Subject: Hand pipette for our kit range

Hello,

We supply teaching and diagnostic laboratories and need an adjustable single-channel micropipette, about 20,000 a year. Staff use it in one gloved hand for hours, so the hand must be able to open between strokes without dropping it.

It should measure 5 to 50 µl in steps of 1 µl or finer, within 2% at 5 µl and 1% at 50 µl. The volume must be readable on the instrument and must not wander during a series. Delivery should take no more than 8 N of thumb force, clearing the last drop 30 N, and ejecting a tip 20 N.

It must take standard 200 µl tips: 50 mm long, 6.8 mm over the rim, with a 5.2 mm mouth narrowing 0.07 mm per mm. They seat 7 mm deep on a cone 4.75 mm across its end, with the same taper over 10 mm. With a tip on, it must reach the bottom of a tube 100 mm deep and 10 mm in bore. Without the tip, keep it under 265 mm long and 100 g.

People are rough. Allow for 30 N from the thumb when delivering or ejecting, 30 N when pushing into a tip rack, 10 N sideways at the cone, and 0.15 N·m on the volume setting, at either end of its range or while it must stay put.

Only the tip touches liquid, but vapour gets further. Whatever it reaches must stand steam at 121 °C for 20 minutes; parts that cannot may come off first, by hand. The outside is wiped with 70% ethanol. Our service bench must be able to recalibrate by weighing, with simple hand tools.

A larger volume may follow with the same grip and controls, so please leave room for it.

The maker is a plastics moulder with a small turning shop. Assembly is by hand at benches, and the moulds cannot have collapsing or lost cores.

Regards,
Product manager, laboratory supplies

---

**Ten millimetres of thumb for fifty microlitres**

The tightest demand is 2% at 5 µl, which is 0.1 µl. I move a cushion of air with a piston, so the liquid stays in the tip. A 5 mm piston has 19.6 mm² of area and turns 0.1 µl into 0.005 mm of stroke, too fine for a hand-assembled screw and stop. A 1.5 mm piston needs 28 mm of stroke, too long for a thumb. At 2.54 mm the area is 5.07 mm²: 50 µl takes 10 mm, 5 µl takes 1 mm, and 0.1 µl is 0.02 mm. The 10 mm displaces 50.7 µl. I estimate that the stretch of the air cushion takes the extra 0.7 µl; weighing must confirm it.

Piston diameter counts twice in volume: 0.01 mm is 0.8%. The piston is therefore 316 stainless, ground centreless as a plain pin and pressed 4 mm into a turned push rod. Its O-ring stays still in the cylinder. The gap of (4.25 − 2.54)/2 = 0.855 mm squeezes a 1 mm cord by about 15%.

**Two stops the thumb can tell apart**

The return spring has 0.6 mm wire, a 7 mm mean diameter and 20 coils: 70,000 × 0.6⁴ / (8 × 7³ × 20) = 0.165 N/mm. Compressed 23.5 mm at rest, it gives 3.9 N, and 5.5 N after the stroke. With about 1.2 N of seal drag the thumb feels 5 to 7 N.

Clearing the last drop needs travel beyond the measured stroke. One stiffer spring throughout would tire the hand and hide the end of the measurement. I put a second, preloaded spring under a sliding stop sleeve. It adds 1.64 N/mm × 7.2 mm = 12 N at once, which marks the first stop, and 17 N after 3 mm more. The total at the bottom is about 24 N. The sleeve then lands on a catch bush, metal to metal.

**Setting, reading and holding the volume**

A stop nut on the spindle decides where the stroke ends. A 2 mm lead gives 10 µl a turn, so the range takes 4.5 turns. With a lead angle near 5.4 degrees, friction above 0.095 holds the thread under the thumb. Twenty notches in the dial with a sprung ball give 0.5 µl a click.

A stiffer detent could guard the setting, but it would make every change hard work. I keep the clicks light and add a slider that puts three teeth into the notches. At 0.15 N·m and a 6.4 mm radius they share about 23 N.

A bare scale would need 4.5 turns counted by eye. Instead, the dial carries the units, and two digit rings below it advance through eight-tooth pinions. The lower ring shows hundreds and has no work in this size; it leaves room for the larger volume.

The figures 0 to 9 rise to the right round each rim, 1.5 mm high. They lie on their sides and read upward: upright, with the units on top, 23 would read as 320 from the top down. The rings are sent out for laser marking, since the pinions' teeth would rub print away. Each rim also has a carry notch 1 mm wide. With the window a quarter turn from the pinions, that notch would cut out the 7, so I turn the window 18 degrees, half a digit, and the notch falls between 7 and 8. Half a microlitre shows as a tick between two figures.

**Steam below, plastic gears above**

Heatproof resin throughout would still send the counter and calibration through every steam cycle. I put dial, nut, counter and lock in a knob that pulls out, leaving only the body to be steamed. The knob can then have an ABS shell, acetal digit rings and nylon pinions.

A bayonet would hold the knob, but it could turn loose while the volume is being set. An O-ring on the spindle's tail catches inside the catch bush instead. During the stroke it runs in a 7.1 mm bore with 0.3 mm of room each side. To come out, it must first lift the bush against the 12 N spring and then squeeze through a 5.6 mm throat, at an estimated 23 N.

To recalibrate, the knob is pulled out, a 2 mm hex key holds the spindle, and the cap comes off. With one screw loosened, the dial turns on a metal cone until it shows the weighed volume.

**A slim end that drops its tip**

The tube fixes the lower end. The tip covers the first 43 mm, so whatever lies up to 57 mm above the cone's end must enter the 10 mm bore. A 5.5 mm aluminium shaft carries the cone, and the ejector sleeve round it measures about 8.1 mm there.

Ejecting by a third plunger stop would save parts, but a hard blow-out could drop the tip into the sample. A separate pad pushes a steel link and the sleeve down 5.5 mm. The sleeve crosses 1 mm, then pushes the rim 4.5 mm, past both O-rings on the cone. These O-rings seal before the tip is wedged home.

Ten newtons sideways at the cone's end bends the shaft most at its thread relief, 4.3 mm across with a 1.5 mm bore: 10 × 78 / 7.7 = 101 MPa, under half the yield of 6061-T6. The PVDF cylinder above sees about 27 MPa in its neck, roughly half its yield. PVDF stands steam and ethanol vapour.

**A belly that no core can leave**

The handle is 24 mm wide and bulges to 29 mm front to back, with a hook over the index finger so that the hand can open. Its hollow is deeper in the middle than at either end, so a straight core cannot leave a one-piece moulding. I mould two halves in glass-filled PP and weld them ultrasonically along a lip with a 0.2 mm shear bead. An inner floor and saddle carry a turned aluminium barrel; the coupling ring tightens on the barrel's own land and pinches the floor by only 0.04 mm.

At 20,000 a year the other plastic parts are moulded too, with draft on the deeper cores; the cylinder's seal bores are finished on the lathe. Stops, spindle, rod and link are turned; the faces of stop sleeve and retainer are each cut in one chucking with the diameter that guides them. O-rings, clips, ball, axle and calibration screw are bought.

**Bench order**

The ejector group and the filled barrel go into the rear half, and the front half is welded on. The coupling ring follows, thread-locked so that the cylinder unscrews alone. Rod with piston, return spring, and cylinder with shaft enter from below; the sleeve goes up and twists onto the link. The knob is built round its spindle and plugged in last.

**Check against the request**

- Range and steps: met, 5 to 50 µl in 0.5 µl clicks.
- Error: to be tested by weighing.
- Reading: to be tested. The ring rims are only 2 mm high, and their figures 1.5 mm.
- Secure setting: the lock holds the dial by shape; its strength at 0.15 N·m is to be tested, since the load may not spread evenly over three teeth. At either end of the range the same torque runs through the dial's clamped cone, the nut and its rail; that they hold isn't shown, and must be worked out before release.
- Delivery force: met by calculation, about 7 N, as long as the seal drags less than 2.5 N. Blow-out: met, about 24 N.
- Ejection at 20 N: not secured. I estimate 13 N for a tip pushed on with 15 N, but 18 N for one driven fully home, and more if friction is high. A firm wedge costs ejection force, so the ejector spring is weak: 0.34 N/mm, pressed from 34.5 to 28.6 mm when the sleeve meets the rim, takes 2 N. With a free length of 40 mm it would take 4 N and use up the whole 20 N. Tips seated 7 mm deep must be measured to come off at 20 N or less. One rammed on with 30 N would grip with about 30 × (13 − 2)/15 = 22 N and take 24 N, which misses the 20 N. This stays open: the ejector needs a lever, or the buyer must say whether the 20 N covers a rammed tip, and that answer isn't in yet.
- Tip fit: met, with 0.04 mm of press at 7 mm depth.
- Tube reach: met, about 8.1 mm across at the tube's mouth.
- Length: met, 240 mm. Mass: met by estimate, 90 g.
- Rough handling: the shaft passes as above. The cylinder's 27 MPa leaves out the notch of the thread tapped in its neck, which has to be reckoned in before the neck can pass. At 30 N the link's 1.2 mm neck sees 27 MPa. The complete load paths are to be tested.
- Steam: to be tested on the body. The user must remember to pull the knob out.
- Ethanol: to be tested, above all on the ABS shell.
- Recalibration: met, with hex keys and a balance.
- One-handed use: hook and thumb controls provide it; comfort over hours is to be tested.
- Larger volume: the counter has a ring for the hundreds; the piston, cylinder and thread for it are not designed.

The welded handle cannot be opened for repair. I accept that for a closed, screwless grip.

design.py (build123d, millimetres) builds the pieces and their assembly, and ends with product, the parts list, where each made piece names the folder of its shop programs. Its other words: bodies: what moves as one, the first standing still; joins: how the copies of a body hold; joints: a tree, each at 0 in the pose drawn; stops: copies that meet at the end of a range; couples: gears, screws, belts and cables; followers: pushed along until they touch; springs: their two ends; order: each copy with the way it comes from, and how far; show: about six seconds of the product at work; stands: false if it is held, hung or bolted down; prop: only held or worked on; pushed: stays until it is moved on; limbs: a latch, tab or flap that bends as part of its piece; yearly: how many are made in a year; spec: the ratings, loads, sizes and flows of such a product. Part 1 of 2:

FILE: design.py
from functools import cache
from math import radians, sin, sqrt, tan

from build123d import *

LENGTH = 240
DRAFT = 0.6  # degrees, on cores and along every pull
SLOPE, SPOT = tan(radians(DRAFT)), tan(radians(30))  # SPOT: the flank of a 60 degree cone
RUN = 0.06  # play of machined running fits
UP = (Align.CENTER, Align.CENTER, Align.MIN)
DOWN = (Align.CENTER, Align.CENTER, Align.MAX)
KEYED = (Align.CENTER, Align.MIN, Align.MIN)

# Travels: 5.07 mm² of piston x 10 mm is 50 µl plus the air cushion's stretch, and a turn of the dial is 10 µl
PISTON_D, STROKE, LEAST_STROKE, BLOW_OUT, EJECT = 2.54, 10, 1, 3, 5.5
SCREW_D, LEAD, OVERRUN, CLICKS = 8, 2, 0.5, 20

# Shaft; its end is tip cone 200: 4.75 across, widening 0.07 a mm for 10
CONE_D, CONE_TAPER, CONE_L = 4.75, 0.07, 10
SHAFT_D, SHAFT_L, AIR_D = 5.5, 77, 1.5
TIP_SEAL, GROOVE_DEPTH, GROOVE_W = (3.7, 0.8), 0.62, 1.1  # O-rings: bore, cord
TIP_SEAL_Z = (3.2, 5.1)  # the ejector's end passes both
TIP_GROOVES = [(z, CONE_D + CONE_TAPER * z - 2 * GROOVE_DEPTH) for z in TIP_SEAL_Z]  # the roots follow the cone, so a tip squeezes both rings alike
STUB_D, STUB_PITCH, STUB_L, STUB_RELIEF_D, STUB_RELIEF_L, STUB_THREAD_TOP = 5, 0.5, 15.6, 4.3, 1.1, 11.1  # M5 x 0.5
SHAFT_SEAL, SHAFT_SEAL_Z, NOSE_D = (2.5, 0.8), 14.3, 3.7  # nose and ring pass clear inside the thread's core

# Disposable tip 200, from its mouth: 5.2 across and narrowing as the cone does, so it seats 7 deep with 0.04 of press
TIP_MOUTH_D, TIP_SEAT, TIP_L, TIP_WALL, TIP_END_D, TIP_ORIFICE_D = 5.2, 7, 50, 0.35, 1, 0.5
TIP_COLLAR_D, TIP_COLLAR_L, TIP_RIM_T, TIP_RIBS, TIP_FLARE_D = 6.8, 10, 0.5, 6, 5.5
CONE_Z = TIP_L - TIP_SEAT  # the cone's end, from which the pipette's heights count

# Ribbed cylinder, from its lower end
CYLINDER_Z, CYLINDER_L, NECK_D, NECK_L, CORE_D, SWELL_L = CONE_Z + SHAFT_L, 37.5, 7.4, 7, 9, 12
RIB_D, RIB_T, RIB_PITCH, RIBS = 11.2, 1.1, 2.5, 7
UNION_D, UNION_PITCH, UNION_L = 12, 1, 8  # M12 x 1 of cylinder, ring and barrel
TAP_L, TAP_DRILL_L, NOSE_BORE, NOSE_BORE_L, NOSE_LEAD_IN = 11.9, 12.7, 3.8, 16, 0.9
CHAMBER_D, GLAND_Z, BUSH_Z = 2.9, 31.4, 33.7
PISTON_SEAL, GLAND_D, GLAND_W, GLAND_LEAD_IN, GUIDE_D, WELL_D = (2.5, 1), 4.25, 1.13, 0.7, 2.7, 8.5  # squeezed 15%, the ring fills 84% and floats under 0.05
RING_D, RING_L, RING_EDGE, RING_KNURL = 14.4, 21, 0.9, 5  # the coupling ring
FLANGE_D, BUSH_T, SPIGOT_D, SPIGOT_L = 8, 1.3, 6, 2.5  # the return spring's seats

# Handle, from its lower end: rows are height, back of the belly, half width
HANDLE_Z, FRONT_X = CONE_Z + 112, -11.6
HANDLE_ROWS = [(0, 12.8, 11.6), (15, 15.4, 11.8), (30, 17.2, 12), (45, 17.7, 12), (60, 16.9, 12), (75, 14.9, 11.8), (90, 12, 11.6), (99, 10.6, 11)]
CREST = [(-38, 70), (-33, 81), (-28, 88.2), (-22, 93.4), (-13, 95.7), (0, 94), (9.5, 89.9), (22, 80.5)]  # the top, from the hook's tip back
HOOK_UNDER = [(-36, 70), (-29, 80.5), (-24.5, 86), (-19.5, 90.2), (-14, 91.8), (-7, 91.2), (8, 85)]
HOOK_TIP, HOOK_LEAN, HOOK_L, HOOK_WIDTHS = (-28.6, 84.2), 35, 30, (13, 19.6)
FLOOR_Z, FLOOR_T, SADDLE_Z, SADDLE_T, HANDLE_BORE, BELLY_FRONT = 16, 2, 40, 1.3, 19.8, -5  # floor and saddle carry the barrel
BELLY_ROWS = [(2.5, 11.1, 8), (21, 14.1, 9.2), (33, 15.3, 9.6), (45, 15.6, 9.7), (60, 14.8, 9.6), (78, 12.3, 8.9), (91, 9.2, 7.6)]  # its hollow
LIP_T, LIP_H, LIP_Z, SEAM_PIN_D, SEAM_PINS = 0.8, 1.2, (6, 85), 1.4, [(-25.5, 88), (-16, 93.4)]  # the welded seam
SHEAR, SHEAR_H, FLASH_TRAP = 0.2, 0.8, 0.3  # the bead on lip and pins that melts, and the room for its melt

# Barrel and the two stops, as heights in the product
BARREL_Z, BARREL_TOP, BARREL_D = CYLINDER_Z + CYLINDER_L, CONE_Z + 177, 14.6
REST_Z, SPRING_FLOOR_Z, STOP_BORE = CONE_Z + 152, CONE_Z + 158, 12.5
SHOULDER_Z = HANDLE_Z + FLOOR_Z + FLOOR_T
RELIEF_D, RELIEF_L = 10.6, 2
LAND_D, LAND_L = 13, FLOOR_T - 0.04  # the ring tightens on this land, metal to metal, and just pinches the floor
FLATS, FLAT_L, FLAT_Z = 12, 2, HANDLE_Z + SADDLE_Z  # they key the barrel in the saddle
RETAINER_D, RETAINER_PITCH, RETAINER_L, RETAINER_T, RETAINER_RELIEF = 13, 0.5, 5, 1.5, 1.1
STOP_D, STOP_CUP_D, STOP_FLANGE_D, STOP_FLANGE_T, STOP_HOLE_D = 11.2, 9.8, 12.3, 1.2, 8.5
ROD_D, ROD_TOP, ROD_FLANGE_T, SOCKET_D, SOCKET_L, PISTON_GRIP, PISTON_L = 6, CONE_Z + 171.5, 1.5, 4.1, 11, 4, 45
PISTON_HOLE, RETAINER_ROOT, STOP_CUP_L, STOP_MOUTH_D = 2.52, 12.3, 12, 10.2
PISTON_Z = REST_Z - ROD_FLANGE_T - SPIGOT_L + PISTON_GRIP - PISTON_L

# Spindle and stop nut, from the seat on the push rod
PILOT_L, TAIL_D, TAIL_L = 10, 5.5, 22.25
KNOB_RING, KNOB_RING_Z, KNOB_GROOVE_W = (2.9, 1.78), 2.25, 2.5  # O-ring AS568-006
HEX_AF, HEX_L, HEX_PILOT_D, HEX_PILOT_L = 2, 2.5, 2.05, 3.4  # a hex key holds the spindle here, to calibrate
THREAD_Z, THREAD_TOP, COLLAR_Z, COLLAR_D, COLLAR_T = 23, 38, 41, 9, 1
STEM_D, STEM_BORE, STEM_TOP, STEM_END_D, CLAMP_D, CLAMP_L, CLAMP_DRILL = 5, 5.04, 63.7, 3.6, 2.5, 6, 2.05
NUT_D, NUT_L, NUT_FLANGE_D, NUT_FLANGE_T = 11.6, 8, 14, 2.5
NUT_CLIP, LINK_CLIP = (4, 9, 0.7), (1.5, 4, 0.4)  # E-clips: groove, outside, thickness
NUT_Z = ROD_TOP + COLLAR_Z - OVERRUN - NUT_L
STOP_Z, STOP_TOP = BARREL_TOP - RETAINER_L - STOP_FLANGE_T, NUT_Z - STROKE

# Catch bush, from the barrel's floor; at rest the knob's O-ring just meets the cone under its throat
CATCH_D, CATCH_L, CATCH_FLANGE_T, CATCH_BORE, THROAT_D, THROAT_MOUTH_D = 9.6, 21.7, 1, 7.1, 5.6, 6.8
THROAT_Z = ROD_TOP + KNOB_RING_Z + 1 - SPRING_FLOOR_Z
CATCH_SHOULDER = STOP_Z - BLOW_OUT - SPRING_FLOOR_Z

# Knob shell, from its lower end
SHELL_Z, SHELL_D, SHELL_L, SHELL_BORE = CONE_Z + 193, 16.8, 41.6, 14.9
DECK_Z, DECK_T = ROD_TOP + COLLAR_Z + COLLAR_T - SHELL_Z, 1.7
WINDOW_W, WINDOW_Z, WINDOW_H = 4, 25.5, 14.8
WINDOW_TURN = -18  # half a digit, so that the notch in each rim falls between the figures 7 and 8
KEY_W, KEY_L, KEY_R, KEY_OUT, RAIL_W, RAIL_R = 1.4, 9.5, 7.6, 10.4, 3.6, 5.9
KEY_TOP, KEYWAY_W, FLARE_W, FLARE_L = CONE_Z + 205.5, KEY_W + 0.3, 8.6, 4  # the key turns the knob into line before its O-ring enters the throat

# Counter: module 0.4, 20 teeth against 8; a flank is three points of radius and half width
COUNTER_Z, DIGIT_PITCH, DIGIT_D, DIGIT_BAND, TOOTH_T = CONE_Z + 222.6, 3.7, 8.5, 2, 0.8
WHEEL_TEETH, WHEEL_ROOT, WHEEL_FLANK = 20, 3.55, [(3.45, 0.33), (4, 0.26), (4.24, 0.16)]
PINION_TEETH, PINION_ROOT, PINION_FLANK = 8, 1.1, [(1, 0.22), (1.6, 0.28), (1.9, 0.15)]
AXLE_X, AXLE_D, AXLE_L, AXLE_GRIP, PINION_HUB, PINION_FLOAT = -5.6, 1, 12, 4.8, 1.1, 0.35
PINION_Z = COUNTER_Z + DIGIT_BAND + TOOTH_T + 0.1 - PINION_HUB
DIAL_Z = COUNTER_Z + 2 * DIGIT_PITCH
CROWN_Z, CROWN_D, CROWN_T, HUB_D, NOTCH_W, DIAL_D, DIAL_T = 4, 14, 1.6, 10, 1, 15.2, 1.2
DIAL_TOP = DIAL_Z + CROWN_Z + CROWN_T + DIAL_T
SMOOTH_H, TICK_R = 1.2, 0.15  # the foot of each rim is left smooth, for the pinion's long teeth and the laser-marked figures
INSERT_D, INSERT_L, INSERT_GROOVE = 7, CROWN_T + DIAL_T, (1, 0.9, 6.2)  # the dial's brass hub; its groove's foot, width and root
HUB_MOUTH_D = STEM_END_D + 2 * SPOT * (ROD_TOP + STEM_TOP - DIAL_Z - CROWN_Z)
NOTCH_MOUTH, BALL_D, BALL_Y, DETENT_L = 1.8, 2, 6.25, 4.5
BALL_Z = DIAL_Z + CROWN_Z + NOTCH_MOUTH / 2 - BALL_D / sqrt(2)
DETENT_Z = BALL_Z - 0.7 - DETENT_L

# Lock slider and cap
LOCK_Z, LOCK_X, LOCK_L, LOCK_LIP, LOCK_TRAVEL = CONE_Z + 222, 4.8, 10.4, 0.7, 1.6
GRIP_R, GRIP_DEPTH, GRIP_Z = 1.9, 1.4, (2.8, 8.7)
WING_BAND, WAY_BAND, PARTITION_R = (5.8, 7, 3.8), (5.5, 7.27, 3.45), 4.38  # bands: inner and outer radius, x of their ends
PRONG_BAND, PRONG_T, PRONG_L, RIDGE_Z, RIDGE_Y, RIDGE_LAND, CLICK = (5.95, 6.9, 5.7), 1.8, 9.1, CONE_Z + 214.4, 2.5, 0.7, 0.35
RAMP = 2 * CLICK / (LOCK_TRAVEL - RIDGE_LAND)
LOCK_TOOTH = [(0.4, 0), (0.36, 1), (0.1, 1.3)]  # half width, height: the point finds a notch, and the flanks don't cam out
CAP_Z, CAP_D, CAP_RIM, CAP_WALL, LUG_W = CONE_Z + 235, 17.5, 2.4, 1.1, 2
BEADS, BEAD_ARC, BEAD, BEAD_RISE = 3, 50, 0.35, 0.5  # they hold the dial's chamfer at 35 degrees, so a nail lifts the cap

# Ejector; the pad is drawn from the underside of its boss, the sleeve from its lower end
PAD_Z, PAD_D, PAD_WALL, COLLAR_END, LEG_X = CONE_Z + 160, 18.4, 0.9, 30, 7
LEDGE_TOP = [(-12, 55), (0, 54), (9.5, 50.7), (16, 47), (23, 41.7)]
LEDGE_UNDER = [(-12, 53.2), (0, 51.5), (9.5, 47.4), (16, 43.8), (23, 39.7)]
LEDGE_D, LEDGE_X, LEDGE_NOSE = 21, 20.4, 14
LINK_X, LINK_D, LINK_Z, LINK_L, BOSS_D, LINK_PRESS, LINK_KNURL = 9.5, 2, CONE_Z + 122, 48, 3.6, 0.1, 4.5  # knurled in the pad
LINK_GROOVE_W, LINK_HEAD, LINK_NECK_L, LINK_NECK_D = 0.5, 1.5, 2.5, 1.2
LINK_GROOVES = [HANDLE_Z + FLOOR_Z - LINK_GROOVE_W - LINK_Z + 0.1, PAD_Z - LINK_GROOVE_W - LINK_Z]
SLEEVE_Z = CONE_Z + 8
SLEEVE_L = LINK_Z - SLEEVE_Z
SLEEVE_OUT, SLEEVE_IN = (7.1, 19.3), (5.7, 15.3)  # diameters at its two ends
SLEEVE_NECK, SLEEVE_SHOULDER, SLEEVE_BLEND = 64.5, 79.5, 18
FORK_R, FORK_ARC, FORK_TWIST, FORK_PLAY, FORK_POST_Y = 11.1, (-20, 8), 15, 0.15, -0.8  # the sleeve's bayonet on the link's neck
PIP_R, PIP_Y, PIP = 0.6, 0.75, 0.3  # two pips in the fork click past the neck

# Coil springs: wire, outside, active coils, free length, fitted length
RETURN_Z = CYLINDER_Z + BUSH_Z + BUSH_T
RETURN_SPRING = (0.6, 7.6, 20, 62, REST_Z - ROD_FLANGE_T - RETURN_Z)
BLOW_OUT_Z = SPRING_FLOOR_Z + CATCH_FLANGE_T
BLOW_OUT_SPRING = (1, 12, 4, 19, STOP_Z - BLOW_OUT_Z)
EJECTOR_SPRING = (0.4, 3.2, 30, 34.5, PAD_Z - LINK_CLIP[2] - SHOULDER_Z)
DETENT_SPRING = (0.3, 2, 7, 5.4, DETENT_L)


def revolved(*outline):
    """The solid of an outline of (radius, z) about the axis."""
    with BuildPart() as solid:
        with BuildSketch(Plane.XZ):
            Polygon(*outline, align=None)
        revolve(axis=Axis.Z)
    return solid.part


def drafted(d, z0, z1, x=0, y=0, way=1):
    """A round of diameter d at z0, which widens toward z1 as a core does, or narrows (way=-1) as a boss does."""
    return Pos(x, y) * revolved((0, z0), (d / 2, z0), (d / 2 + way * SLOPE * abs(z1 - z0), z1), (0, z1))


def crowned(top, under, crown, half=13):
    """The solid between two side curves; both faces fall away by crown toward its sides."""
    with BuildPart() as solid:
        for y, fall in ((-half, crown), (0, 0), (half, crown)):
            with BuildSketch(Plane.XZ.offset(y)):
                with BuildLine():
                    upper = Spline([(x, z - fall) for x, z in top])
                    lower = Spline([(x, z + fall) for x, z in under])
                    Line(upper @ 0, lower @ 0)
                    Line(upper @ 1, lower @ 1)
                make_face()
        loft()
    return solid.part


def oval_loft(rows):
    """A smooth body through ellipses given as height, front, back and half width."""
    with BuildPart() as solid:
        for z, front, back, half in rows:
            with BuildSketch(Plane.XY.offset(z)), Locations(((front + back) / 2, 0)):
                Ellipse((back - front) / 2, half)
        loft()
    return solid.part


def toothed(root, flank, angles):
    """A disc with a tooth at each of the angles."""
    with BuildSketch() as tooth:
        with BuildLine():
            sides = [ThreePointArc([(r, side * w) for r, w in flank]) for side in (1, -1)]
            Line(sides[0] @ 0, sides[1] @ 0)
            Line(sides[0] @ 1, sides[1] @ 1)
        make_face()
    with BuildSketch() as wheel:
        Circle(root)
        for angle in angles:
            add(tooth.sketch, rotation=angle)
    return wheel.sketch


def band(inner, outer, x):
    """The part of a ring that lies beyond x."""
    with BuildSketch() as ring:
        Circle(outer)
        Circle(inner, mode=Mode.SUBTRACT)
        split(bisect_by=Plane.YZ.offset(x))
    return ring.sketch


def mirrored(half):
    """The whole outline, from the points of its right half."""
    return [*half, *[(-u, v) for u, v in half[::-1]]]


def handle_bore():
    """The way through the handle for collar and sleeve, with a bay at its foot in which the sleeve's fork swings, and a groove for the collar's key."""
    with BuildPart() as bore:
        with Locations((0, 0, -20)):
            Cylinder(HANDLE_BORE / 2, 140, align=UP)
        with BuildSketch(Plane.XY.offset(-20)):
            low, high = (FORK_R * sin(radians(a)) for a in (FORK_ARC[0] - FORK_TWIST, FORK_ARC[1]))
            Circle(FORK_R + 0.2)
            with Locations((0, (low + high) / 2)):
                Rectangle(HANDLE_BORE, high - low + 0.6, align=(Align.MIN, Align.CENTER), mode=Mode.INTERSECT)
        extrude(amount=20 + FLOOR_Z / 2)
        with Locations((0, 0, PAD_Z + COLLAR_END - EJECT - 0.5 - HANDLE_Z)):
            Box(KEYWAY_W, KEY_OUT + 0.2, 40, align=KEYED)
    return bore.part


def bulkheads():
    """The floor, without draft where barrel and ring bear on it, and the saddle, which holds the barrel by its flats."""
    with BuildPart() as floor:
        with BuildSketch(Plane.YZ), Locations((0, FLOOR_Z)):
            seat, draft = BARREL_D / 2 + 0.2, 6 * SLOPE
            Polygon(*mirrored([(seat, 0), (seat + 6, -draft), (seat + 6, FLOOR_T + draft), (seat, FLOOR_T)]), align=None)
        extrude(amount=20, both=True)
        Cylinder(LAND_D / 2, 50, mode=Mode.SUBTRACT)
        with Locations((LINK_X, 0)):
            Cylinder(LINK_D / 2 + 0.1, 50, mode=Mode.SUBTRACT)
    with BuildPart() as saddle:
        with BuildSketch(Plane.XZ), Locations((0, SADDLE_Z)):
            Rectangle(40, SADDLE_T)
        extrude(amount=13, both=True, taper=-DRAFT)
        with BuildSketch():
            Circle(BARREL_D / 2)
            Rectangle(FLATS, BARREL_D + 1, mode=Mode.INTERSECT)
            with Locations((LINK_X, 0)):
                Circle(EJECTOR_SPRING[1] / 2 + 0.3)
        extrude(amount=50, mode=Mode.SUBTRACT)
    return [floor.part, saddle.part]


@cache
def handle():
    """The whole handle, as its halves are once welded."""
    nose, root = (w / 2 for w in HOOK_WIDTHS)
    with BuildPart() as room:
        add([handle_bore(), oval_loft([(z, BELLY_FRONT, back, half) for z, back, half in BELLY_ROWS])])
        add(bulkheads(), mode=Mode.SUBTRACT)
    with BuildPart() as body:
        with BuildSketch(Plane(Pos(HOOK_TIP[0], 0, HOOK_TIP[1]) * Rot(0, -HOOK_LEAN, 0))) as plan:
            Polygon((0, -nose), (HOOK_L, -root), (HOOK_L, root), (0, nose), align=None)
            fillet(plan.vertices().group_by(Axis.X)[0], nose - 0.5)
        extrude(amount=12, both=True)
        add(crowned(HOOK_UNDER, [(-36, 60), (8, 60)], 0.5), mode=Mode.SUBTRACT)
        add(oval_loft([(z, FRONT_X, back, half) for z, back, half in HANDLE_ROWS]))
        add(crowned(CREST, [(-38, -5), (22, -5)], 0.6), mode=Mode.INTERSECT)
        grip, crest, under = body.faces().filter_by(GeomType.BSPLINE).sort_by(SortBy.AREA, reverse=True)
        fillet([e for e in under.edges() if e not in grip.edges()], 1.8)
        grip = body.faces().sort_by(SortBy.AREA)[-1]
        fillet([e for e in grip.edges() if e.center().X < 0 and e not in crest.edges() and 0 < e.center().Z], 2.5)
        fillet(body.faces().sort_by(SortBy.AREA)[-2].edges(), 1)
        fillet(body.edges().sort_by(Axis.Z)[0], 0.5)
        add(room.part, mode=Mode.SUBTRACT)
    return body.part


def seam(wider, height):
    """All behind the handle's seam, with a lip along both walls and two pins in the hook that stand over it by height."""
    with BuildPart() as side:
        Box(100, 30, 240, align=(Align.CENTER, Align.MIN, Align.CENTER))
        with BuildSketch(Plane.XZ):
            with BuildLine():
                inner, outer = (Spline([(x + t, z) for z, x, _ in BELLY_ROWS]) for t in (-0.3, LIP_T + wider))
                Line(inner @ 0, outer @ 0)
                Line(inner @ 1, outer @ 1)
            make_face()
            with Locations((0.3 - HANDLE_BORE / 2, 0)):
                Rectangle(LIP_T + wider + 0.3, 100, align=(Align.MAX, Align.MIN))
            with Locations((0, LIP_Z[0])):
                Rectangle(50, LIP_Z[1] - LIP_Z[0], align=(Align.CENTER, Align.MIN), mode=Mode.INTERSECT)
            with Locations(SEAM_PINS):
                Circle(SEAM_PIN_D / 2 + wider)
        extrude(amount=height)
    return side.part


def make_rear_half():
    """Lip and pins enter the front half, and their shear bead melts into it."""
    with BuildPart() as half:
        add([seam(0, LIP_H), seam(SHEAR, SHEAR_H)])
        add(handle(), mode=Mode.INTERSECT)
    return half.part


def make_front_half():
    with BuildPart() as half:
        add(handle())
        add(seam(0, LIP_H + FLASH_TRAP), mode=Mode.SUBTRACT)
    return half.part


def collar_bore():
    return drafted(PAD_D - 2 * PAD_WALL, 0, LEDGE_TOP[0][1] + 2)


def make_pad():
    grip = LINK_Z + LINK_L - PAD_Z
    with BuildPart() as ledge:
        with BuildSketch() as plan:
            Circle(LEDGE_D / 2)
            with Locations((LEDGE_X - LEDGE_NOSE / 2, 0)):
                Circle(LEDGE_NOSE / 2)
            lean = (LEDGE_D - LEDGE_NOSE) / 2 / (LEDGE_X - LEDGE_NOSE / 2)
            ends = [(x + d / 2 * lean, d / 2 * sqrt(1 - lean**2)) for x, d in ((0, LEDGE_D), (LEDGE_X - LEDGE_NOSE / 2, LEDGE_NOSE))]
            Polygon(*[(x, -y) for x, y in ends], *ends[::-1], align=None)
        extrude(amount=60)
        add(crowned(LEDGE_TOP, LEDGE_UNDER, 0.4), mode=Mode.INTERSECT)
        fillet([e for f in ledge.faces().filter_by(GeomType.BSPLINE) for e in f.edges()], 0.6)
    with BuildPart() as pad:
        add(drafted(PAD_D, 0, 60))
        middle = [(x, (z + w) / 2) for (x, z), (_, w) in zip(LEDGE_TOP, LEDGE_UNDER)]
        add(crowned(middle, [(-12, -1), (23, -1)], 0), mode=Mode.INTERSECT)
        add(ledge.part)
        add(collar_bore(), mode=Mode.SUBTRACT)
        with BuildSketch(Plane.XZ):  # below the collar only a leg is left
            Polygon((-12, 0), (LEG_X, 0), (LEG_X, COLLAR_END / 2), (2, COLLAR_END), (-12, COLLAR_END), align=None)
        extrude(amount=12, both=True, mode=Mode.SUBTRACT)
        with Locations((0, PAD_D / 2, COLLAR_END)):  # keys the collar to the handle
            Box(KEY_W, KEY_OUT - PAD_D / 2, KEY_L, align=KEYED)
        with BuildSketch(Plane.XZ.offset(-KEY_R)):  # a pointed key for the knob
            Polygon(*mirrored([(KEY_W / 2, COLLAR_END), (KEY_W / 2, KEY_TOP - PAD_Z - 1), (0.1, KEY_TOP - PAD_Z)]), align=None)
        extrude(amount=KEY_R - PAD_D / 2)
        with Locations((LINK_X, 0)):
            Cylinder(BOSS_D / 2, grip + 1.2, align=UP)
            Cylinder((LINK_D - LINK_PRESS) / 2, grip, align=UP, mode=Mode.SUBTRACT)
    return pad.part


def sleeve_form(small, large):
    """The sleeve's outside or inside: two tapers, blended into the cone between them."""
    with BuildPart() as form:
        with BuildSketch(Plane.XZ) as half:
            neck, shoulder = (small / 2 + SLOPE * SLEEVE_NECK, SLEEVE_NECK), (large / 2 - SLOPE * (SLEEVE_L - SLEEVE_SHOULDER), SLEEVE_SHOULDER)
            Polygon((0, 0), (small / 2, 0), neck, shoulder, (large / 2, SLEEVE_L), (0, SLEEVE_L), align=None)
            fillet(half.vertices().filter_by_position(Axis.Y, 1, SLEEVE_L - 1), SLEEVE_BLEND)
        revolve(axis=Axis.Z)
    return form.part


def head_room():
    """Under the cheeks of the sleeve's fork, where the link's head swings in until it meets their posts."""
    with BuildPart() as room, Locations((SLEEVE_IN[1] / 2 - 0.5, FORK_POST_Y, SLEEVE_L)):
        Box(30, 3, LINK_HEAD + FORK_PLAY, align=Align.MIN)
    return room.part


def make_sleeve():
    """Pushed up to the link's end and twisted, its fork clicks round the link's neck."""
    bore, gap, top = SLEEVE_IN[1] / 2, LINK_NECK_D / 2 + 0.05, LINK_HEAD + LINK_NECK_L - FORK_PLAY
    with BuildPart() as fork:
        with BuildSketch(Plane.XZ.rotated((0, 0, FORK_ARC[0]))), Locations((0, SLEEVE_L)):
            Polygon((bore, -3), (LINK_X, -3), (FORK_R, -1.4), (FORK_R, top), (bore, top), align=None)
            with Locations((LINK_X, 0)):
                Rectangle(2 * gap, top, align=(Align.CENTER, Align.MIN), mode=Mode.SUBTRACT)
        revolve(axis=Axis.Z, revolution_arc=FORK_ARC[1] - FORK_ARC[0])
        with Locations((LINK_X, PIP_Y, SLEEVE_L)), GridLocations(2 * (gap - PIP + PIP_R), 0, 2, 1):
            Cylinder(PIP_R, top, align=UP)
        add(head_room(), mode=Mode.SUBTRACT)
    with BuildPart() as sleeve:
        add(sleeve_form(*SLEEVE_OUT))
        add(sleeve_form(*SLEEVE_IN), mode=Mode.SUBTRACT)
        add(fork.part)
    return sleeve.part


def groove(z, width, root):
    """The ring that a groove from z up takes away."""
    return revolved((root / 2, z), (10, z), (10, z + width), (root / 2, z + width))


def make_link():
    with BuildPart() as link:
        Cylinder(LINK_D / 2, LINK_L, align=UP)
        chamfer(link.edges().filter_by(GeomType.CIRCLE), 0.2)
        for z in LINK_GROOVES:
            add(groove(z, LINK_GROOVE_W, LINK_CLIP[0]), mode=Mode.SUBTRACT)
        add(groove(LINK_HEAD, LINK_NECK_L, LINK_NECK_D), mode=Mode.SUBTRACT)
    return link.part


def make_shaft():
    with BuildPart() as shaft:
        Cone(CONE_D / 2, (CONE_D + CONE_TAPER * CONE_L) / 2, CONE_L, align=UP)
        with Locations((0, 0, CONE_L)):
            Cylinder(SHAFT_D / 2, SHAFT_L - CONE_L, align=UP)
        with Locations((0, 0, SHAFT_L)):
            Cylinder(STUB_D / 2, STUB_THREAD_TOP, align=UP)
            Cylinder(NOSE_D / 2, STUB_L, align=UP)
        ends = shaft.edges().filter_by(GeomType.CIRCLE).sort_by(Axis.Z)
        chamfer([ends[0], ends[-1]], 0.3)
        for z, root in TIP_GROOVES:
            add(groove(z - GROOVE_W / 2, GROOVE_W, root), mode=Mode.SUBTRACT)
        add([groove(SHAFT_L, STUB_RELIEF_L, STUB_RELIEF_D), groove(SHAFT_L + SHAFT_SEAL_Z - GROOVE_W / 2, GROOVE_W, SHAFT_SEAL[0])], mode=Mode.SUBTRACT)
        Cylinder(AIR_D / 2, SHAFT_L + STUB_L, align=UP, mode=Mode.SUBTRACT)
    return shaft.part


def make_tip():
    """Its thin collar squeezes both O-rings and wedges on the cone. The ejector pushes on its rim, and its ribs stand on the rack."""
    mouth, throat = ((TIP_MOUTH_D - CONE_TAPER * depth) / 2 for depth in (TIP_RIM_T, TIP_COLLAR_L))
    with BuildPart() as tip:
        add(revolved((0, -TIP_RIM_T), (mouth + TIP_WALL, -TIP_RIM_T), (throat + TIP_WALL, -TIP_COLLAR_L), (TIP_END_D / 2, -TIP_L), (0, -TIP_L)))
        Cylinder(TIP_COLLAR_D / 2, TIP_RIM_T, align=DOWN)
        with PolarLocations(0, TIP_RIBS):
            Box(TIP_COLLAR_D / 2 - 0.1, TIP_WALL, TIP_COLLAR_L, align=(Align.MIN, Align.CENTER, Align.MAX))
        add(revolved((0, 0), (TIP_FLARE_D / 2, 0), (mouth, -TIP_RIM_T), (throat, -TIP_COLLAR_L), (TIP_ORIFICE_D / 2, -TIP_L), (0, -TIP_L)), mode=Mode.SUBTRACT)
    return tip.part


def make_cylinder():
    """The chamber that the piston works in, with the gland above it and the shaft's thread below; both O-rings have a lead-in."""
    gap, core, union = RIB_PITCH - RIB_T, (STUB_D - STUB_PITCH) / 2, CYLINDER_L - UNION_L
    with BuildPart() as cylinder:
        with BuildSketch(Plane.XZ):
            Polygon((0, 0), (NECK_D / 2, 0), (NECK_D / 2, NECK_L), (RIB_D / 2 - 0.6, SWELL_L - 0.1), (RIB_D / 2, SWELL_L), (RIB_D / 2, union), (0, union), align=None)
            with Locations([(RIB_D / 2, SWELL_L + k * RIB_PITCH - gap / 2) for k in range(1, RIBS)]):
                SlotOverall(RIB_D - CORE_D, gap, mode=Mode.SUBTRACT)
        revolve(axis=Axis.Z)
        with Locations((0, 0, CYLINDER_L)):
            Cylinder(UNION_D / 2, UNION_L, align=DOWN)
        add(revolved((0, 0), (core, 0), (core, TAP_DRILL_L), (NOSE_BORE / 2, TAP_DRILL_L + NOSE_LEAD_IN), (NOSE_BORE / 2, NOSE_BORE_L), (0, NOSE_BORE_L)), mode=Mode.SUBTRACT)
        add(drafted(CHAMBER_D, GLAND_Z - 1, 0), mode=Mode.SUBTRACT)
        Cylinder(GUIDE_D / 2, GLAND_Z, align=UP, mode=Mode.SUBTRACT)
        add(revolved((0, GLAND_Z), (GLAND_D / 2, GLAND_Z), (GLAND_D / 2, BUSH_Z - GLAND_LEAD_IN), (GLAND_D / 2 + 0.25, BUSH_Z), (0, BUSH_Z)), mode=Mode.SUBTRACT)
        add(drafted(WELL_D - 0.2, BUSH_Z, CYLINDER_L), mode=Mode.SUBTRACT)
        Cylinder(STUB_D / 2, TAP_L, align=UP, mode=Mode.SUBTRACT)
    return cylinder.part


def make_bush():
    with BuildPart() as bush:
        Cylinder(FLANGE_D / 2, BUSH_T, align=UP)
        Cylinder(SPIGOT_D / 2, BUSH_T + SPIGOT_L, align=UP)
        Cylinder(GLAND_D / 2 - 0.05, BUSH_Z - GLAND_Z - GLAND_W, align=DOWN)
        Cylinder(GUIDE_D / 2, 10, mode=Mode.SUBTRACT)
    return bush.part


def make_piston():
    with BuildPart() as piston:
        Cylinder(PISTON_D / 2, PISTON_L, align=UP)
        chamfer(piston.edges().filter_by(GeomType.CIRCLE), 0.3)
    return piston.part


def make_rod():
    """From the face of its flange that rests in the barrel; the knob stands on its top, with a pilot in its socket."""
    top, low = ROD_TOP - REST_Z, -ROD_FLANGE_T - SPIGOT_L
    with BuildPart() as rod:
        Cylinder((ROD_D - RUN) / 2, top, align=UP)
        Cylinder(FLANGE_D / 2, ROD_FLANGE_T, align=DOWN)
        Cylinder(SPIGOT_D / 2, -low, align=DOWN)
        with Locations((0, 0, top)):
            CounterSinkHole(SOCKET_D / 2, SOCKET_D / 2 + 0.2, SOCKET_L, 60)
        with Locations((0, 0, low)):
            Cylinder(PISTON_HOLE / 2, PISTON_GRIP + 0.5, align=UP, mode=Mode.SUBTRACT)
    return rod.part


def make_barrel():
    """Return spring below, blow-out spring above, and the push rod's guide between them."""
    shoulder, top = SHOULDER_Z - BARREL_Z, BARREL_TOP - BARREL_Z
    with BuildPart() as barrel:
        Cylinder(UNION_D / 2, shoulder, align=UP)
        with Locations((0, 0, shoulder)):
            Cylinder(BARREL_D / 2, top - shoulder, align=UP)
            Cylinder(LAND_D / 2, LAND_L, align=DOWN)
        chamfer(barrel.edges().sort_by(Axis.Z)[0], 0.6)
        add(groove(shoulder - LAND_L - RELIEF_L, RELIEF_L, RELIEF_D), mode=Mode.SUBTRACT)
        with Locations((0, 0, FLAT_Z - BARREL_Z)), PolarLocations(FLATS / 2, 2):
            Box(BARREL_D, BARREL_D, FLAT_L, align=(Align.MIN, Align.CENTER, Align.CENTER), mode=Mode.SUBTRACT)
        Cylinder(WELL_D / 2, REST_Z - BARREL_Z, align=UP, mode=Mode.SUBTRACT)
        with Locations((0, 0, top)):
            CounterBoreHole(ROD_D / 2, STOP_BORE / 2, BARREL_TOP - SPRING_FLOOR_Z)
            Hole(RETAINER_D / 2, RETAINER_L + 1)
    return barrel.part


def make_ring():
    with BuildPart() as ring:
        Cylinder(RING_D / 2, RING_L, align=UP)
        chamfer(ring.edges().sort_by(Axis.Z)[0], RING_EDGE)
        chamfer(ring.edges().sort_by(Axis.Z)[-1], 0.1)
        Cylinder(UNION_D / 2, RING_L, align=UP, mode=Mode.SUBTRACT)
    return ring.part


def make_retainer():
    """From the underside of its flange, which is knurled."""
    with BuildPart() as retainer:
        Cylinder(BARREL_D / 2, RETAINER_T, align=UP)
        Cylinder(RETAINER_D / 2, RETAINER_L, align=DOWN)
        chamfer(retainer.edges().sort_by(Axis.Z)[0], 0.3)
        add(groove(-RETAINER_RELIEF, RETAINER_RELIEF, RETAINER_ROOT), mode=Mode.SUBTRACT)
        Cylinder(STOP_D / 2, 20, mode=Mode.SUBTRACT)
    return retainer.part


def make_stop():
    """The stop nut lands on its rim (first stop), and its flange bottoms on the catch bush (second stop)."""
    top = STOP_TOP - STOP_Z
    with BuildPart() as stop:
        Cylinder(STOP_FLANGE_D / 2, STOP_FLANGE_T, align=UP)
        Cylinder(STOP_D / 2 - RUN, top, align=UP)
        with Locations((0, 0, top)):
            CounterBoreHole(STOP_HOLE_D / 2, STOP_CUP_D / 2, STOP_CUP_L)
            CounterSinkHole(STOP_CUP_D / 2, STOP_MOUTH_D / 2, 1, 90)  # leads the nut's clip in
    return stop.part


def make_catch():
    """Its throat guides the knob and holds it by its O-ring, which runs free below. The blow-out spring stands on its flange, and so cushions a knob that snaps back."""
    with BuildPart() as catch:
        Cylinder(STOP_FLANGE_D / 2, CATCH_FLANGE_T, align=UP)
        Cylinder(CATCH_D / 2, CATCH_SHOULDER, align=UP)
        Cylinder((STOP_HOLE_D - RUN) / 2, CATCH_L, align=UP)
        cone = THROAT_Z - (CATCH_BORE - THROAT_D) / 2 / SPOT
        add(revolved((0, 0), (CATCH_BORE / 2, 0), (CATCH_BORE / 2, cone), (THROAT_D / 2, THROAT_Z), (0, THROAT_Z)), mode=Mode.SUBTRACT)
        with Locations((0, 0, CATCH_L)):
            CounterSinkHole(THROAT_D / 2, THROAT_MOUTH_D / 2, CATCH_L, 60)
    return catch.part


def make_spindle():
    """It carries the thumb's force straight to the push rod, and its thread sets the stop nut."""
    with BuildPart() as spindle:
        Cylinder((SOCKET_D - RUN) / 2, PILOT_L, align=DOWN)
        Cylinder(TAIL_D / 2, COLLAR_Z, align=UP)
        stem = (STEM_D - RUN) / 2  # it ends in a cone, for the dial's hub
        add(revolved((0, 0), (stem, 0), (stem, STEM_TOP - (stem - STEM_END_D / 2) / SPOT), (STEM_END_D / 2, STEM_TOP), (0, STEM_TOP)))
        with Locations((0, 0, THREAD_Z)):
            Cylinder(SCREW_D / 2, THREAD_TOP - THREAD_Z, align=UP)
        with Locations((0, 0, COLLAR_Z)):
            Cylinder(COLLAR_D / 2, COLLAR_T, align=UP)
        chamfer(spindle.edges().sort_by(Axis.Z)[0], 0.4)
        add([groove(KNOB_RING_Z - KNOB_GROOVE_W / 2, KNOB_GROOVE_W, KNOB_RING[0]), groove(TAIL_L, THREAD_Z - TAIL_L, NUT_CLIP[0])], mode=Mode.SUBTRACT)
        with Locations((0, 0, STEM_TOP)):
            Hole(CLAMP_D / 2, CLAMP_L)
            Hole(CLAMP_DRILL / 2, CLAMP_L + 1.5)
        with Locations((0, 0, -PILOT_L)):
            Hole(HEX_PILOT_D / 2, HEX_PILOT_L)
        with BuildSketch(Plane.XY.offset(-PILOT_L)):
            RegularPolygon(HEX_AF / 2, 6, major_radius=False)
        extrude(amount=HEX_L, mode=Mode.SUBTRACT)
    return spindle.part


def make_nut():
    with BuildPart() as nut:
        add(drafted(NUT_D, 0, NUT_L))
        with Locations((0, 0, NUT_L)):
            Cylinder(NUT_FLANGE_D / 2, NUT_FLANGE_T, align=DOWN)
        with Locations((0, RAIL_R - 0.15)):  # straddles the shell's rail
            Box(RAIL_W + 0.1, 2, NUT_L, align=KEYED, mode=Mode.SUBTRACT)
        Cylinder(SCREW_D / 2, NUT_L, align=UP, mode=Mode.SUBTRACT)
    return nut.part


def shell_bores():
    """The rooms above and below the shell's deck."""
    return drafted(SHELL_BORE, SHELL_L, DECK_Z + DECK_T, way=-1), drafted(SHELL_BORE, 0, DECK_Z, way=-1)


def make_shell():
    deck, ridge, top = DECK_Z + DECK_T, RIDGE_Z - SHELL_Z, DIAL_Z + CROWN_Z - SHELL_Z - 0.3
    with BuildPart() as slot:  # the lock's prongs pass through the deck, and click over a ridge at each end of this slot
        with BuildSketch(Plane.YZ):
            end = [(RIDGE_Y + (abs(z - ridge) - RIDGE_LAND / 2) * RAMP, z) for z in (DECK_Z, ridge - RIDGE_LAND / 2, ridge + RIDGE_LAND / 2, deck)]
            Polygon(*mirrored(end), align=None)
        extrude(amount=SHELL_D)
        with BuildSketch():
            add(band(WAY_BAND[0] + (top - deck) * SLOPE, WAY_BAND[1] - (top - deck) * SLOPE, 0))
        extrude(amount=deck, mode=Mode.INTERSECT)
    with BuildPart() as shell:
        Cylinder(SHELL_D / 2, SHELL_L, align=UP)
        add(shell_bores(), mode=Mode.SUBTRACT)
        add(drafted(2 * PINION_FLANK[2][0] + 0.2, PINION_Z - SHELL_Z, SHELL_L, x=AXLE_X), mode=Mode.SUBTRACT)
        add(drafted(DIGIT_D - 1.2, deck, COUNTER_Z - SHELL_Z - 0.05, way=-1))  # the spindle's bearing
        with BuildSketch(Plane.XY.offset(deck)), Locations((AXLE_X - 0.55, 0)):  # the axle's post
            Rectangle(3.3, 3.2)
        extrude(amount=PINION_Z - PINION_FLOAT - SHELL_Z - deck, taper=DRAFT)
        with BuildSketch(Plane.XY.offset(deck)), Locations((0.3, PARTITION_R)):  # the detent's post
            Rectangle(4.4, 3.4, align=(Align.CENTER, Align.MIN))
        extrude(amount=top - deck, taper=DRAFT)
        with BuildSketch(Plane.XY.offset(deck)):  # the lock's housing; the partition behind its way ties both jambs together
            add(band(PARTITION_R, SHELL_D / 2 - 0.5, WINDOW_W / 2))
        extrude(amount=top - deck, taper=DRAFT)
        with BuildSketch(Plane((0, 0, top), x_dir=(1, 0, 0), z_dir=(0, 0, -1))):
            add(band(*WAY_BAND))
        extrude(amount=top - deck, taper=DRAFT, mode=Mode.SUBTRACT)
        with BuildSketch(Plane.XY.offset(LOCK_Z - SHELL_Z)):
            add(band(WING_BAND[0], SHELL_D, LOCK_X))
        extrude(amount=15, mode=Mode.SUBTRACT)
        add(slot.part, mode=Mode.SUBTRACT)
        with BuildSketch(Plane.YZ), Locations((RAIL_R, 0)):  # the nut's rail has parallel flanks, for little backlash
            Polygon(((DECK_Z - FLARE_L) * SLOPE, FLARE_L), (2, FLARE_L), (2, DECK_Z), (0, DECK_Z), align=None)
        extrude(amount=RAIL_W / 2, both=True)
        with Locations((0, 0, SHELL_L)):
            Hole(STEM_BORE / 2)
        with Locations((AXLE_X, 0, PINION_Z - SHELL_Z)):
            Hole((AXLE_D + RUN) / 2, AXLE_GRIP)
        with Locations((0, BALL_Y, DETENT_Z - SHELL_Z)):
            Cylinder(BALL_D / 2 + 0.1, 10, align=UP, mode=Mode.SUBTRACT)
        with BuildSketch(Plane.XZ.rotated((0, 0, WINDOW_TURN)).offset(DIGIT_D / 2 + 1)), Locations((0, WINDOW_Z + WINDOW_H / 2)):
            RectangleRounded(WINDOW_W, WINDOW_H, 0.5)
        extrude(amount=5, mode=Mode.SUBTRACT)
        with Locations((0, KEY_R - 0.25)):
            Box(KEYWAY_W, 2, KEY_TOP + STROKE + OVERRUN + BLOW_OUT + 0.5 - SHELL_Z, align=KEYED, mode=Mode.SUBTRACT)
        with BuildSketch(Plane.XZ):  # the keyway's mouth flares 30 degrees round each way
            Polygon(*mirrored([(FLARE_W / 2, 0), (KEYWAY_W / 2, FLARE_L)]), align=None)
        extrude(amount=-SHELL_D, mode=Mode.SUBTRACT)
    return shell.part


def digit_drum(height, ticks):
    """A ring's two carry teeth and its rim, notched above the gap between them and ticked higher up; the teeth stand half a digit short of the pinion."""
    gap = 180 - 360 / WHEEL_TEETH
    with BuildPart() as drum:
        with BuildSketch():
            add(toothed(WHEEL_ROOT, WHEEL_FLANK, [gap - 180 / WHEEL_TEETH, gap + 180 / WHEEL_TEETH]))
        extrude(amount=TOOTH_T)
        with BuildSketch(Plane.XY.offset(TOOTH_T)):
            Circle(DIGIT_D / 2)
        extrude(amount=height)
        with Locations((0, 0, TOOTH_T + SMOOTH_H)), PolarLocations(DIGIT_D / 2, ticks, start_angle=WINDOW_TURN - 90):
            Cylinder(TICK_R, height, align=UP, mode=Mode.SUBTRACT)
        with BuildSketch(Plane.XY.offset(TOOTH_T)), PolarLocations(WHEEL_ROOT, 1, start_angle=gap):
            Polygon((0, -0.25), (0.85, -0.55), (0.85, 0.55), (0, 0.25), align=None)
        extrude(amount=TOOTH_T + PINION_FLOAT, mode=Mode.SUBTRACT)
    return drum.part


def make_digit_ring():
    with BuildPart() as ring:
        add(digit_drum(DIGIT_BAND, 10))
        with BuildSketch(Plane.XY.offset(TOOTH_T + DIGIT_BAND)):
            add(toothed(WHEEL_ROOT, WHEEL_FLANK, [(k + 0.5) * 360 / WHEEL_TEETH for k in range(WHEEL_TEETH)]))
        extrude(amount=TOOTH_T)
        Cylinder(STEM_BORE / 2, DIGIT_PITCH, align=UP, mode=Mode.SUBTRACT)
    return ring.part


def make_hub():
    """Knurled, and moulded into the dial. The screw draws it onto the spindle's cone, metal to metal; loosened, it turns there to calibrate."""
    with BuildPart() as hub:
        Cylinder(INSERT_D / 2, INSERT_L, align=UP)
        add(groove(*INSERT_GROOVE), mode=Mode.SUBTRACT)
        with Locations(Rot(180, 0, 0)):
            CounterSinkHole(CLAMP_D / 2 + 0.1, HUB_MOUTH_D / 2, INSERT_L, 60)
    return hub.part


def make_dial():
    """The units ring, with the crown for detent and lock; the notches' mouths leave hardly a flat for either to stand on."""
    with BuildPart() as notch:
        with BuildSketch(Plane.YZ):
            Polygon(*mirrored([(NOTCH_MOUTH / 2, 0), (NOTCH_W / 2, (NOTCH_MOUTH - NOTCH_W) / 2), (NOTCH_W / 2, CROWN_T)]), align=None)
        extrude(amount=3)
    with BuildPart() as dial:
        add(digit_drum(CROWN_Z - TOOTH_T, CLICKS))
        with Locations((0, 0, CROWN_Z)):
            Cylinder(CROWN_D / 2, CROWN_T, align=UP)
            with PolarLocations(HUB_D / 2, CLICKS):
                add(notch.part, mode=Mode.SUBTRACT)
        with Locations((0, 0, CROWN_Z + CROWN_T)):
            add(revolved((0, 0), (DIAL_D / 2 - BEAD, 0), (DIAL_D / 2, BEAD_RISE), (DIAL_D / 2, DIAL_T), (0, DIAL_T)))
        with Locations((0, 0, DIAL_TOP - DIAL_Z)), PolarLocations(HUB_D / 2 - 0.6, 2):
            Box(1.6, LUG_W, 1, align=UP)
        Cylinder(STEM_BORE / 2, DIAL_TOP - DIAL_Z, align=UP, mode=Mode.SUBTRACT)
        with Locations((0, 0, CROWN_Z)):
            add(make_hub(), mode=Mode.SUBTRACT)
    return dial.part


def make_pinion():
    """It floats between the rims of two rings; every second tooth is long, and rides on the upper rim."""
    angles = [k * 360 / PINION_TEETH for k in range(PINION_TEETH)]
    with BuildPart() as pinion:
        Cylinder(PINION_ROOT, DIGIT_PITCH - PINION_FLOAT, align=UP)
        with BuildSketch(Plane.XY.offset(PINION_HUB)):
            add(toothed(PINION_ROOT, PINION_FLANK, angles))
        extrude(amount=2 * TOOTH_T - 0.15)
        with BuildSketch(Plane.XY.offset(PINION_HUB)):
            add(toothed(PINION_ROOT, PINION_FLANK, angles[1::2]))
        extrude(amount=DIGIT_PITCH - PINION_FLOAT - PINION_HUB)
        Cylinder((AXLE_D + RUN) / 2, DIGIT_PITCH, align=UP, mode=Mode.SUBTRACT)
    return pinion.part


def make_lock():
    tip, face, bump = RIDGE_Z - LOCK_TRAVEL / 2 - LOCK_Z, RIDGE_Y - 0.1, RIDGE_Y + CLICK
    with BuildPart() as prongs:  # they press against each other, so the slider's play takes nothing from the click
        with BuildSketch(Plane.YZ):
            Polygon((face - PRONG_T, 0), (face - PRONG_T, -PRONG_L), (bump - (PRONG_L + tip) * RAMP, -PRONG_L), (bump, tip), (face, tip + (bump - face) / RAMP), (face, 0), align=None)
            mirror(about=Plane.YZ)
        extrude(amount=SHELL_D)
        with BuildSketch():
            add(band(*PRONG_BAND))
        extrude(amount=-PRONG_L, mode=Mode.INTERSECT)
    with BuildPart() as tooth:
        with BuildSketch(Plane.YZ):
            Polygon(*mirrored(LOCK_TOOTH), align=None)
        extrude(amount=1.7)
    with BuildPart() as lock:
        with BuildSketch():
            add(band(WING_BAND[0], SHELL_D / 2, LOCK_X + 0.1))
        extrude(amount=LOCK_L + LOCK_LIP)
        with Locations((0, 0, LOCK_L)):  # the lip passes outside the dial's crown
            Cylinder(CROWN_D / 2 + 0.3, LOCK_LIP, align=UP, mode=Mode.SUBTRACT)
        with BuildSketch():  # wings that hold it behind the edges of the shell's opening
            add(band(*WING_BAND))
        extrude(amount=LOCK_L)
        with BuildSketch(Plane.XZ) as waves:
            with Locations((SHELL_D / 2 - 0.05, LOCK_L / 2)):
                Rectangle(5, 2 * LOCK_L, align=(Align.MIN, Align.CENTER))
            with Locations([(SHELL_D / 2 - GRIP_DEPTH + GRIP_R, z) for z in GRIP_Z]):
                Circle(GRIP_R)
            fillet(waves.vertices().filter_by_position(Axis.Y, *GRIP_Z, inclusive=(False, False)), 1.2)
        extrude(amount=8, both=True, mode=Mode.SUBTRACT)
        with Locations((0, 0, LOCK_L)), PolarLocations(WING_BAND[0] + 0.05, 3, -360 / CLICKS, 3 * 360 / CLICKS):
            add(tooth.part)
        add(prongs.part)
    return lock.part


def make_cap():
    r, bore, top = CAP_D / 2, DIAL_D / 2 + 0.05, CONE_Z + LENGTH - CAP_Z
    under, seat = (DIAL_Z + CROWN_Z + CROWN_T + t - CAP_Z for t in (0, DIAL_T))
    with BuildPart() as bead:
        with BuildSketch(Plane.XZ):
            foot = under + 0.05 * BEAD_RISE / BEAD
            Polygon((bore, 0), (r - 0.5, 0), (r - 0.5, foot + BEAD_RISE), (bore, foot + BEAD_RISE), (bore - BEAD, foot), (bore - BEAD, foot - 0.1), align=None)
        revolve(axis=Axis.Z, revolution_arc=BEAD_ARC)
    with BuildPart() as cap:
        with BuildSketch(Plane.XZ) as half:
            with BuildLine():
                Polyline((bore, seat + 0.1), (bore, 0), (r, 0), (r, CAP_RIM))
                TangentArc((0, top), (r, CAP_RIM), tangent=(1, 0))
                Line((0, top), (0, top - CAP_WALL))
                TangentArc((0, top - CAP_WALL), (bore, seat + 0.1), tangent=(1, 0))
            make_face()
            fillet(half.vertices().group_by(Axis.X)[-1].sort_by(Axis.Y)[-1], 1)
        revolve(axis=Axis.Z)
        with PolarLocations(0, BEADS):
            add(bead.part)
        with BuildSketch(Plane.XY.offset(seat)):  # this ring takes the thumb's force to the dial, and its gaps drive the dial's lugs
            Circle(HUB_D / 2)
            Circle(HUB_D / 2 - 1, mode=Mode.SUBTRACT)
            Rectangle(CAP_D, LUG_W + 0.1, mode=Mode.SUBTRACT)
        extrude(amount=1.9)
    return cap.part


def make_spring(wire, outer, coils, free, fitted):
    with BuildPart() as spring:
        Cylinder(outer / 2, fitted, align=UP)
        Cylinder(outer / 2 - wire, fitted, align=UP, mode=Mode.SUBTRACT)
    return spring.part


def make_o_ring(bore, cord):
    with BuildPart() as ring:
        Torus((bore + cord) / 2, cord / 2)
    return ring.part


def make_clip(groove_d, outer, thickness):
    with BuildPart() as clip:
        with BuildSketch():
            Circle(outer / 2)
            Circle(groove_d / 2, mode=Mode.SUBTRACT)
            Rectangle(outer, 0.85 * groove_d, align=(Align.MIN, Align.CENTER), mode=Mode.SUBTRACT)
        extrude(amount=thickness)
    return clip.part


def make_screw():
    with BuildPart() as screw:
        add(revolved((0, -CLAMP_L), (CLAMP_D / 2, -CLAMP_L), (CLAMP_D / 2, 0), (2.35, 0), (2.35, 0.35), (1, 1.4), (0, 1.4)))
        with BuildSketch(Plane.XY.offset(1.4)):
            RegularPolygon(0.75, 6, major_radius=False)
        extrude(amount=-1, mode=Mode.SUBTRACT)
    return screw.part


def make_axle():
    with BuildPart() as axle:
        Cylinder(AXLE_D / 2, AXLE_L, align=UP)
    return axle.part


def make_ball():
    with BuildPart() as ball:
        Sphere(BALL_D / 2)
    return ball.part

if __name__ == "__main__":
    tip_seal, link_clip = make_o_ring(*TIP_SEAL), make_clip(*LINK_CLIP)
    digit_ring, pinion = make_digit_ring(), make_pinion()
    assembly = Compound(children=[
        Location((0, 0, HANDLE_Z)) * make_rear_half(),  # Handle rear half
        Location((0, 0, HANDLE_Z)) * make_front_half(),  # Handle front half
        Location((0, 0, BARREL_Z)) * make_barrel(),  # Barrel
        Location((0, 0, SHOULDER_Z - LAND_L - RING_L)) * make_ring(),  # Coupling ring
        Location((0, 0, CYLINDER_Z)) * make_cylinder(),  # Cylinder
        Location((0, 0, CONE_Z)) * make_shaft(),  # Shaft
        *[Location((0, 0, CONE_Z + z)) * tip_seal for z in TIP_SEAL_Z],  # Tip O-ring
        Location((0, 0, CYLINDER_Z + SHAFT_SEAL_Z)) * make_o_ring(*SHAFT_SEAL),  # Shaft O-ring
        Location((0, 0, CYLINDER_Z + GLAND_Z + GLAND_W / 2)) * make_o_ring(*PISTON_SEAL),  # Piston O-ring
        Location((0, 0, CYLINDER_Z + BUSH_Z)) * make_bush(),  # Seal bush
        Location((0, 0, RETURN_Z)) * make_spring(*RETURN_SPRING),  # Return spring
        Location((0, 0, PISTON_Z)) * make_piston(),  # Piston
        Location((0, 0, REST_Z)) * make_rod(),  # Push rod
        Location((0, 0, SPRING_FLOOR_Z)) * make_catch(),  # Catch bush
        Location((0, 0, BLOW_OUT_Z)) * make_spring(*BLOW_OUT_SPRING),  # Blow-out spring
        Location((0, 0, STOP_Z)) * make_stop(),  # Stop sleeve
        Location((0, 0, BARREL_TOP)) * make_retainer(),  # Stop retainer
        Location((0, 0, PAD_Z)) * make_pad(),  # Ejector pad
        Location((LINK_X, 0, LINK_Z)) * make_link(),  # Ejector link
        *[Location((LINK_X, 0, z - LINK_CLIP[2]), (0, 0, 180)) * link_clip for z in (HANDLE_Z + FLOOR_Z, PAD_Z)],  # Link clip
        Location((LINK_X, 0, SHOULDER_Z)) * make_spring(*EJECTOR_SPRING),  # Ejector spring
        Location((0, 0, SLEEVE_Z)) * make_sleeve(),  # Ejector sleeve
        Location((0, 0, SHELL_Z)) * make_shell(),  # Knob shell
        Location((0, 0, ROD_TOP)) * make_spindle(),  # Spindle
        Location((0, 0, ROD_TOP + KNOB_RING_Z)) * make_o_ring(*KNOB_RING),  # Knob O-ring
        Location((0, 0, NUT_Z)) * make_nut(),  # Stop nut
        Location((0, 0, ROD_TOP + THREAD_Z - NUT_CLIP[2])) * make_clip(*NUT_CLIP),  # Nut clip
        Location((AXLE_X, 0, PINION_Z - AXLE_GRIP)) * make_axle(),  # Pinion axle
        *[Location((0, 0, COUNTER_Z + k * DIGIT_PITCH), (0, 0, turn)) * digit_ring for k, turn in ((1, 180), (0, 0))],  # Digit ring
        *[Location((AXLE_X, 0, PINION_Z + k * DIGIT_PITCH)) * pinion for k in (1, 0)],  # Carry pinion
        Location((0, BALL_Y, DETENT_Z)) * make_spring(*DETENT_SPRING),  # Detent spring
        Location((0, BALL_Y, BALL_Z)) * make_ball(),  # Detent ball
        Location((0, 0, LOCK_Z)) * make_lock(),  # Lock slider
        Location((0, 0, DIAL_Z + CROWN_Z)) * make_hub(),  # Dial hub
        Location((0, 0, DIAL_Z)) * make_dial(),  # Dial
        Location((0, 0, DIAL_TOP)) * make_screw(),  # Calibration screw
        Location((0, 0, CAP_Z)) * make_cap(),  # Cap
        Location((0, 0, CONE_Z + TIP_SEAT)) * make_tip(),  # Tip
    ])


def made(folder, material, finish, **more):
    return {"folder": folder, "material": material, "finish": finish, **more}


def thread(male, d, pitch, z0, z1):
    return {"male": male, "d": d, "pitch": pitch, "from": [0, 0, z0], "to": [0, 0, z1]}


def o_ring(size):
    return {"bought": "ORING %gx%g" % size, "material": "rubber FKM"}


def joint(name, kind, on, moves, at, axis, span=None, **more):
    return {"name": name, "type": kind, "on": on, "moves": moves, "at": at, "axis": axis, **({"range": span} if span else {}), **more}


def coil(copy, low, high, x, y, z, spring):
    return {"copy": copy, "from": [low, [x, y, z]], "to": [high, [x, y, z + spring[-1]]]}


def prong(name, side):
    low, high = sorted((0.1 * side, (RIDGE_Y + 1) * side))
    return {"name": name, "of": "Lock slider-1", "box": [[LOCK_X, low, -PRONG_L - 0.1], [SHELL_D / 2, high, -0.05]],
            "at": [PRONG_BAND[0], side * (RIDGE_Y - PRONG_T / 2), LOCK_Z], "axis": [-side, 0, 0], "range": [0, 3]}


def put(copies, way, travel, **more):
    return {"put": copies if isinstance(copies, list) else [copies], "from": way, "travel": travel, **more}


def act(name, moved, start, end, grip, at, by, curve):
    return {"act": name, "joint": moved, "from": start, "to": end, "grip": grip, "at": at, "hold": HANDLE, "by": by, "curve": curve, "source": "worked"}
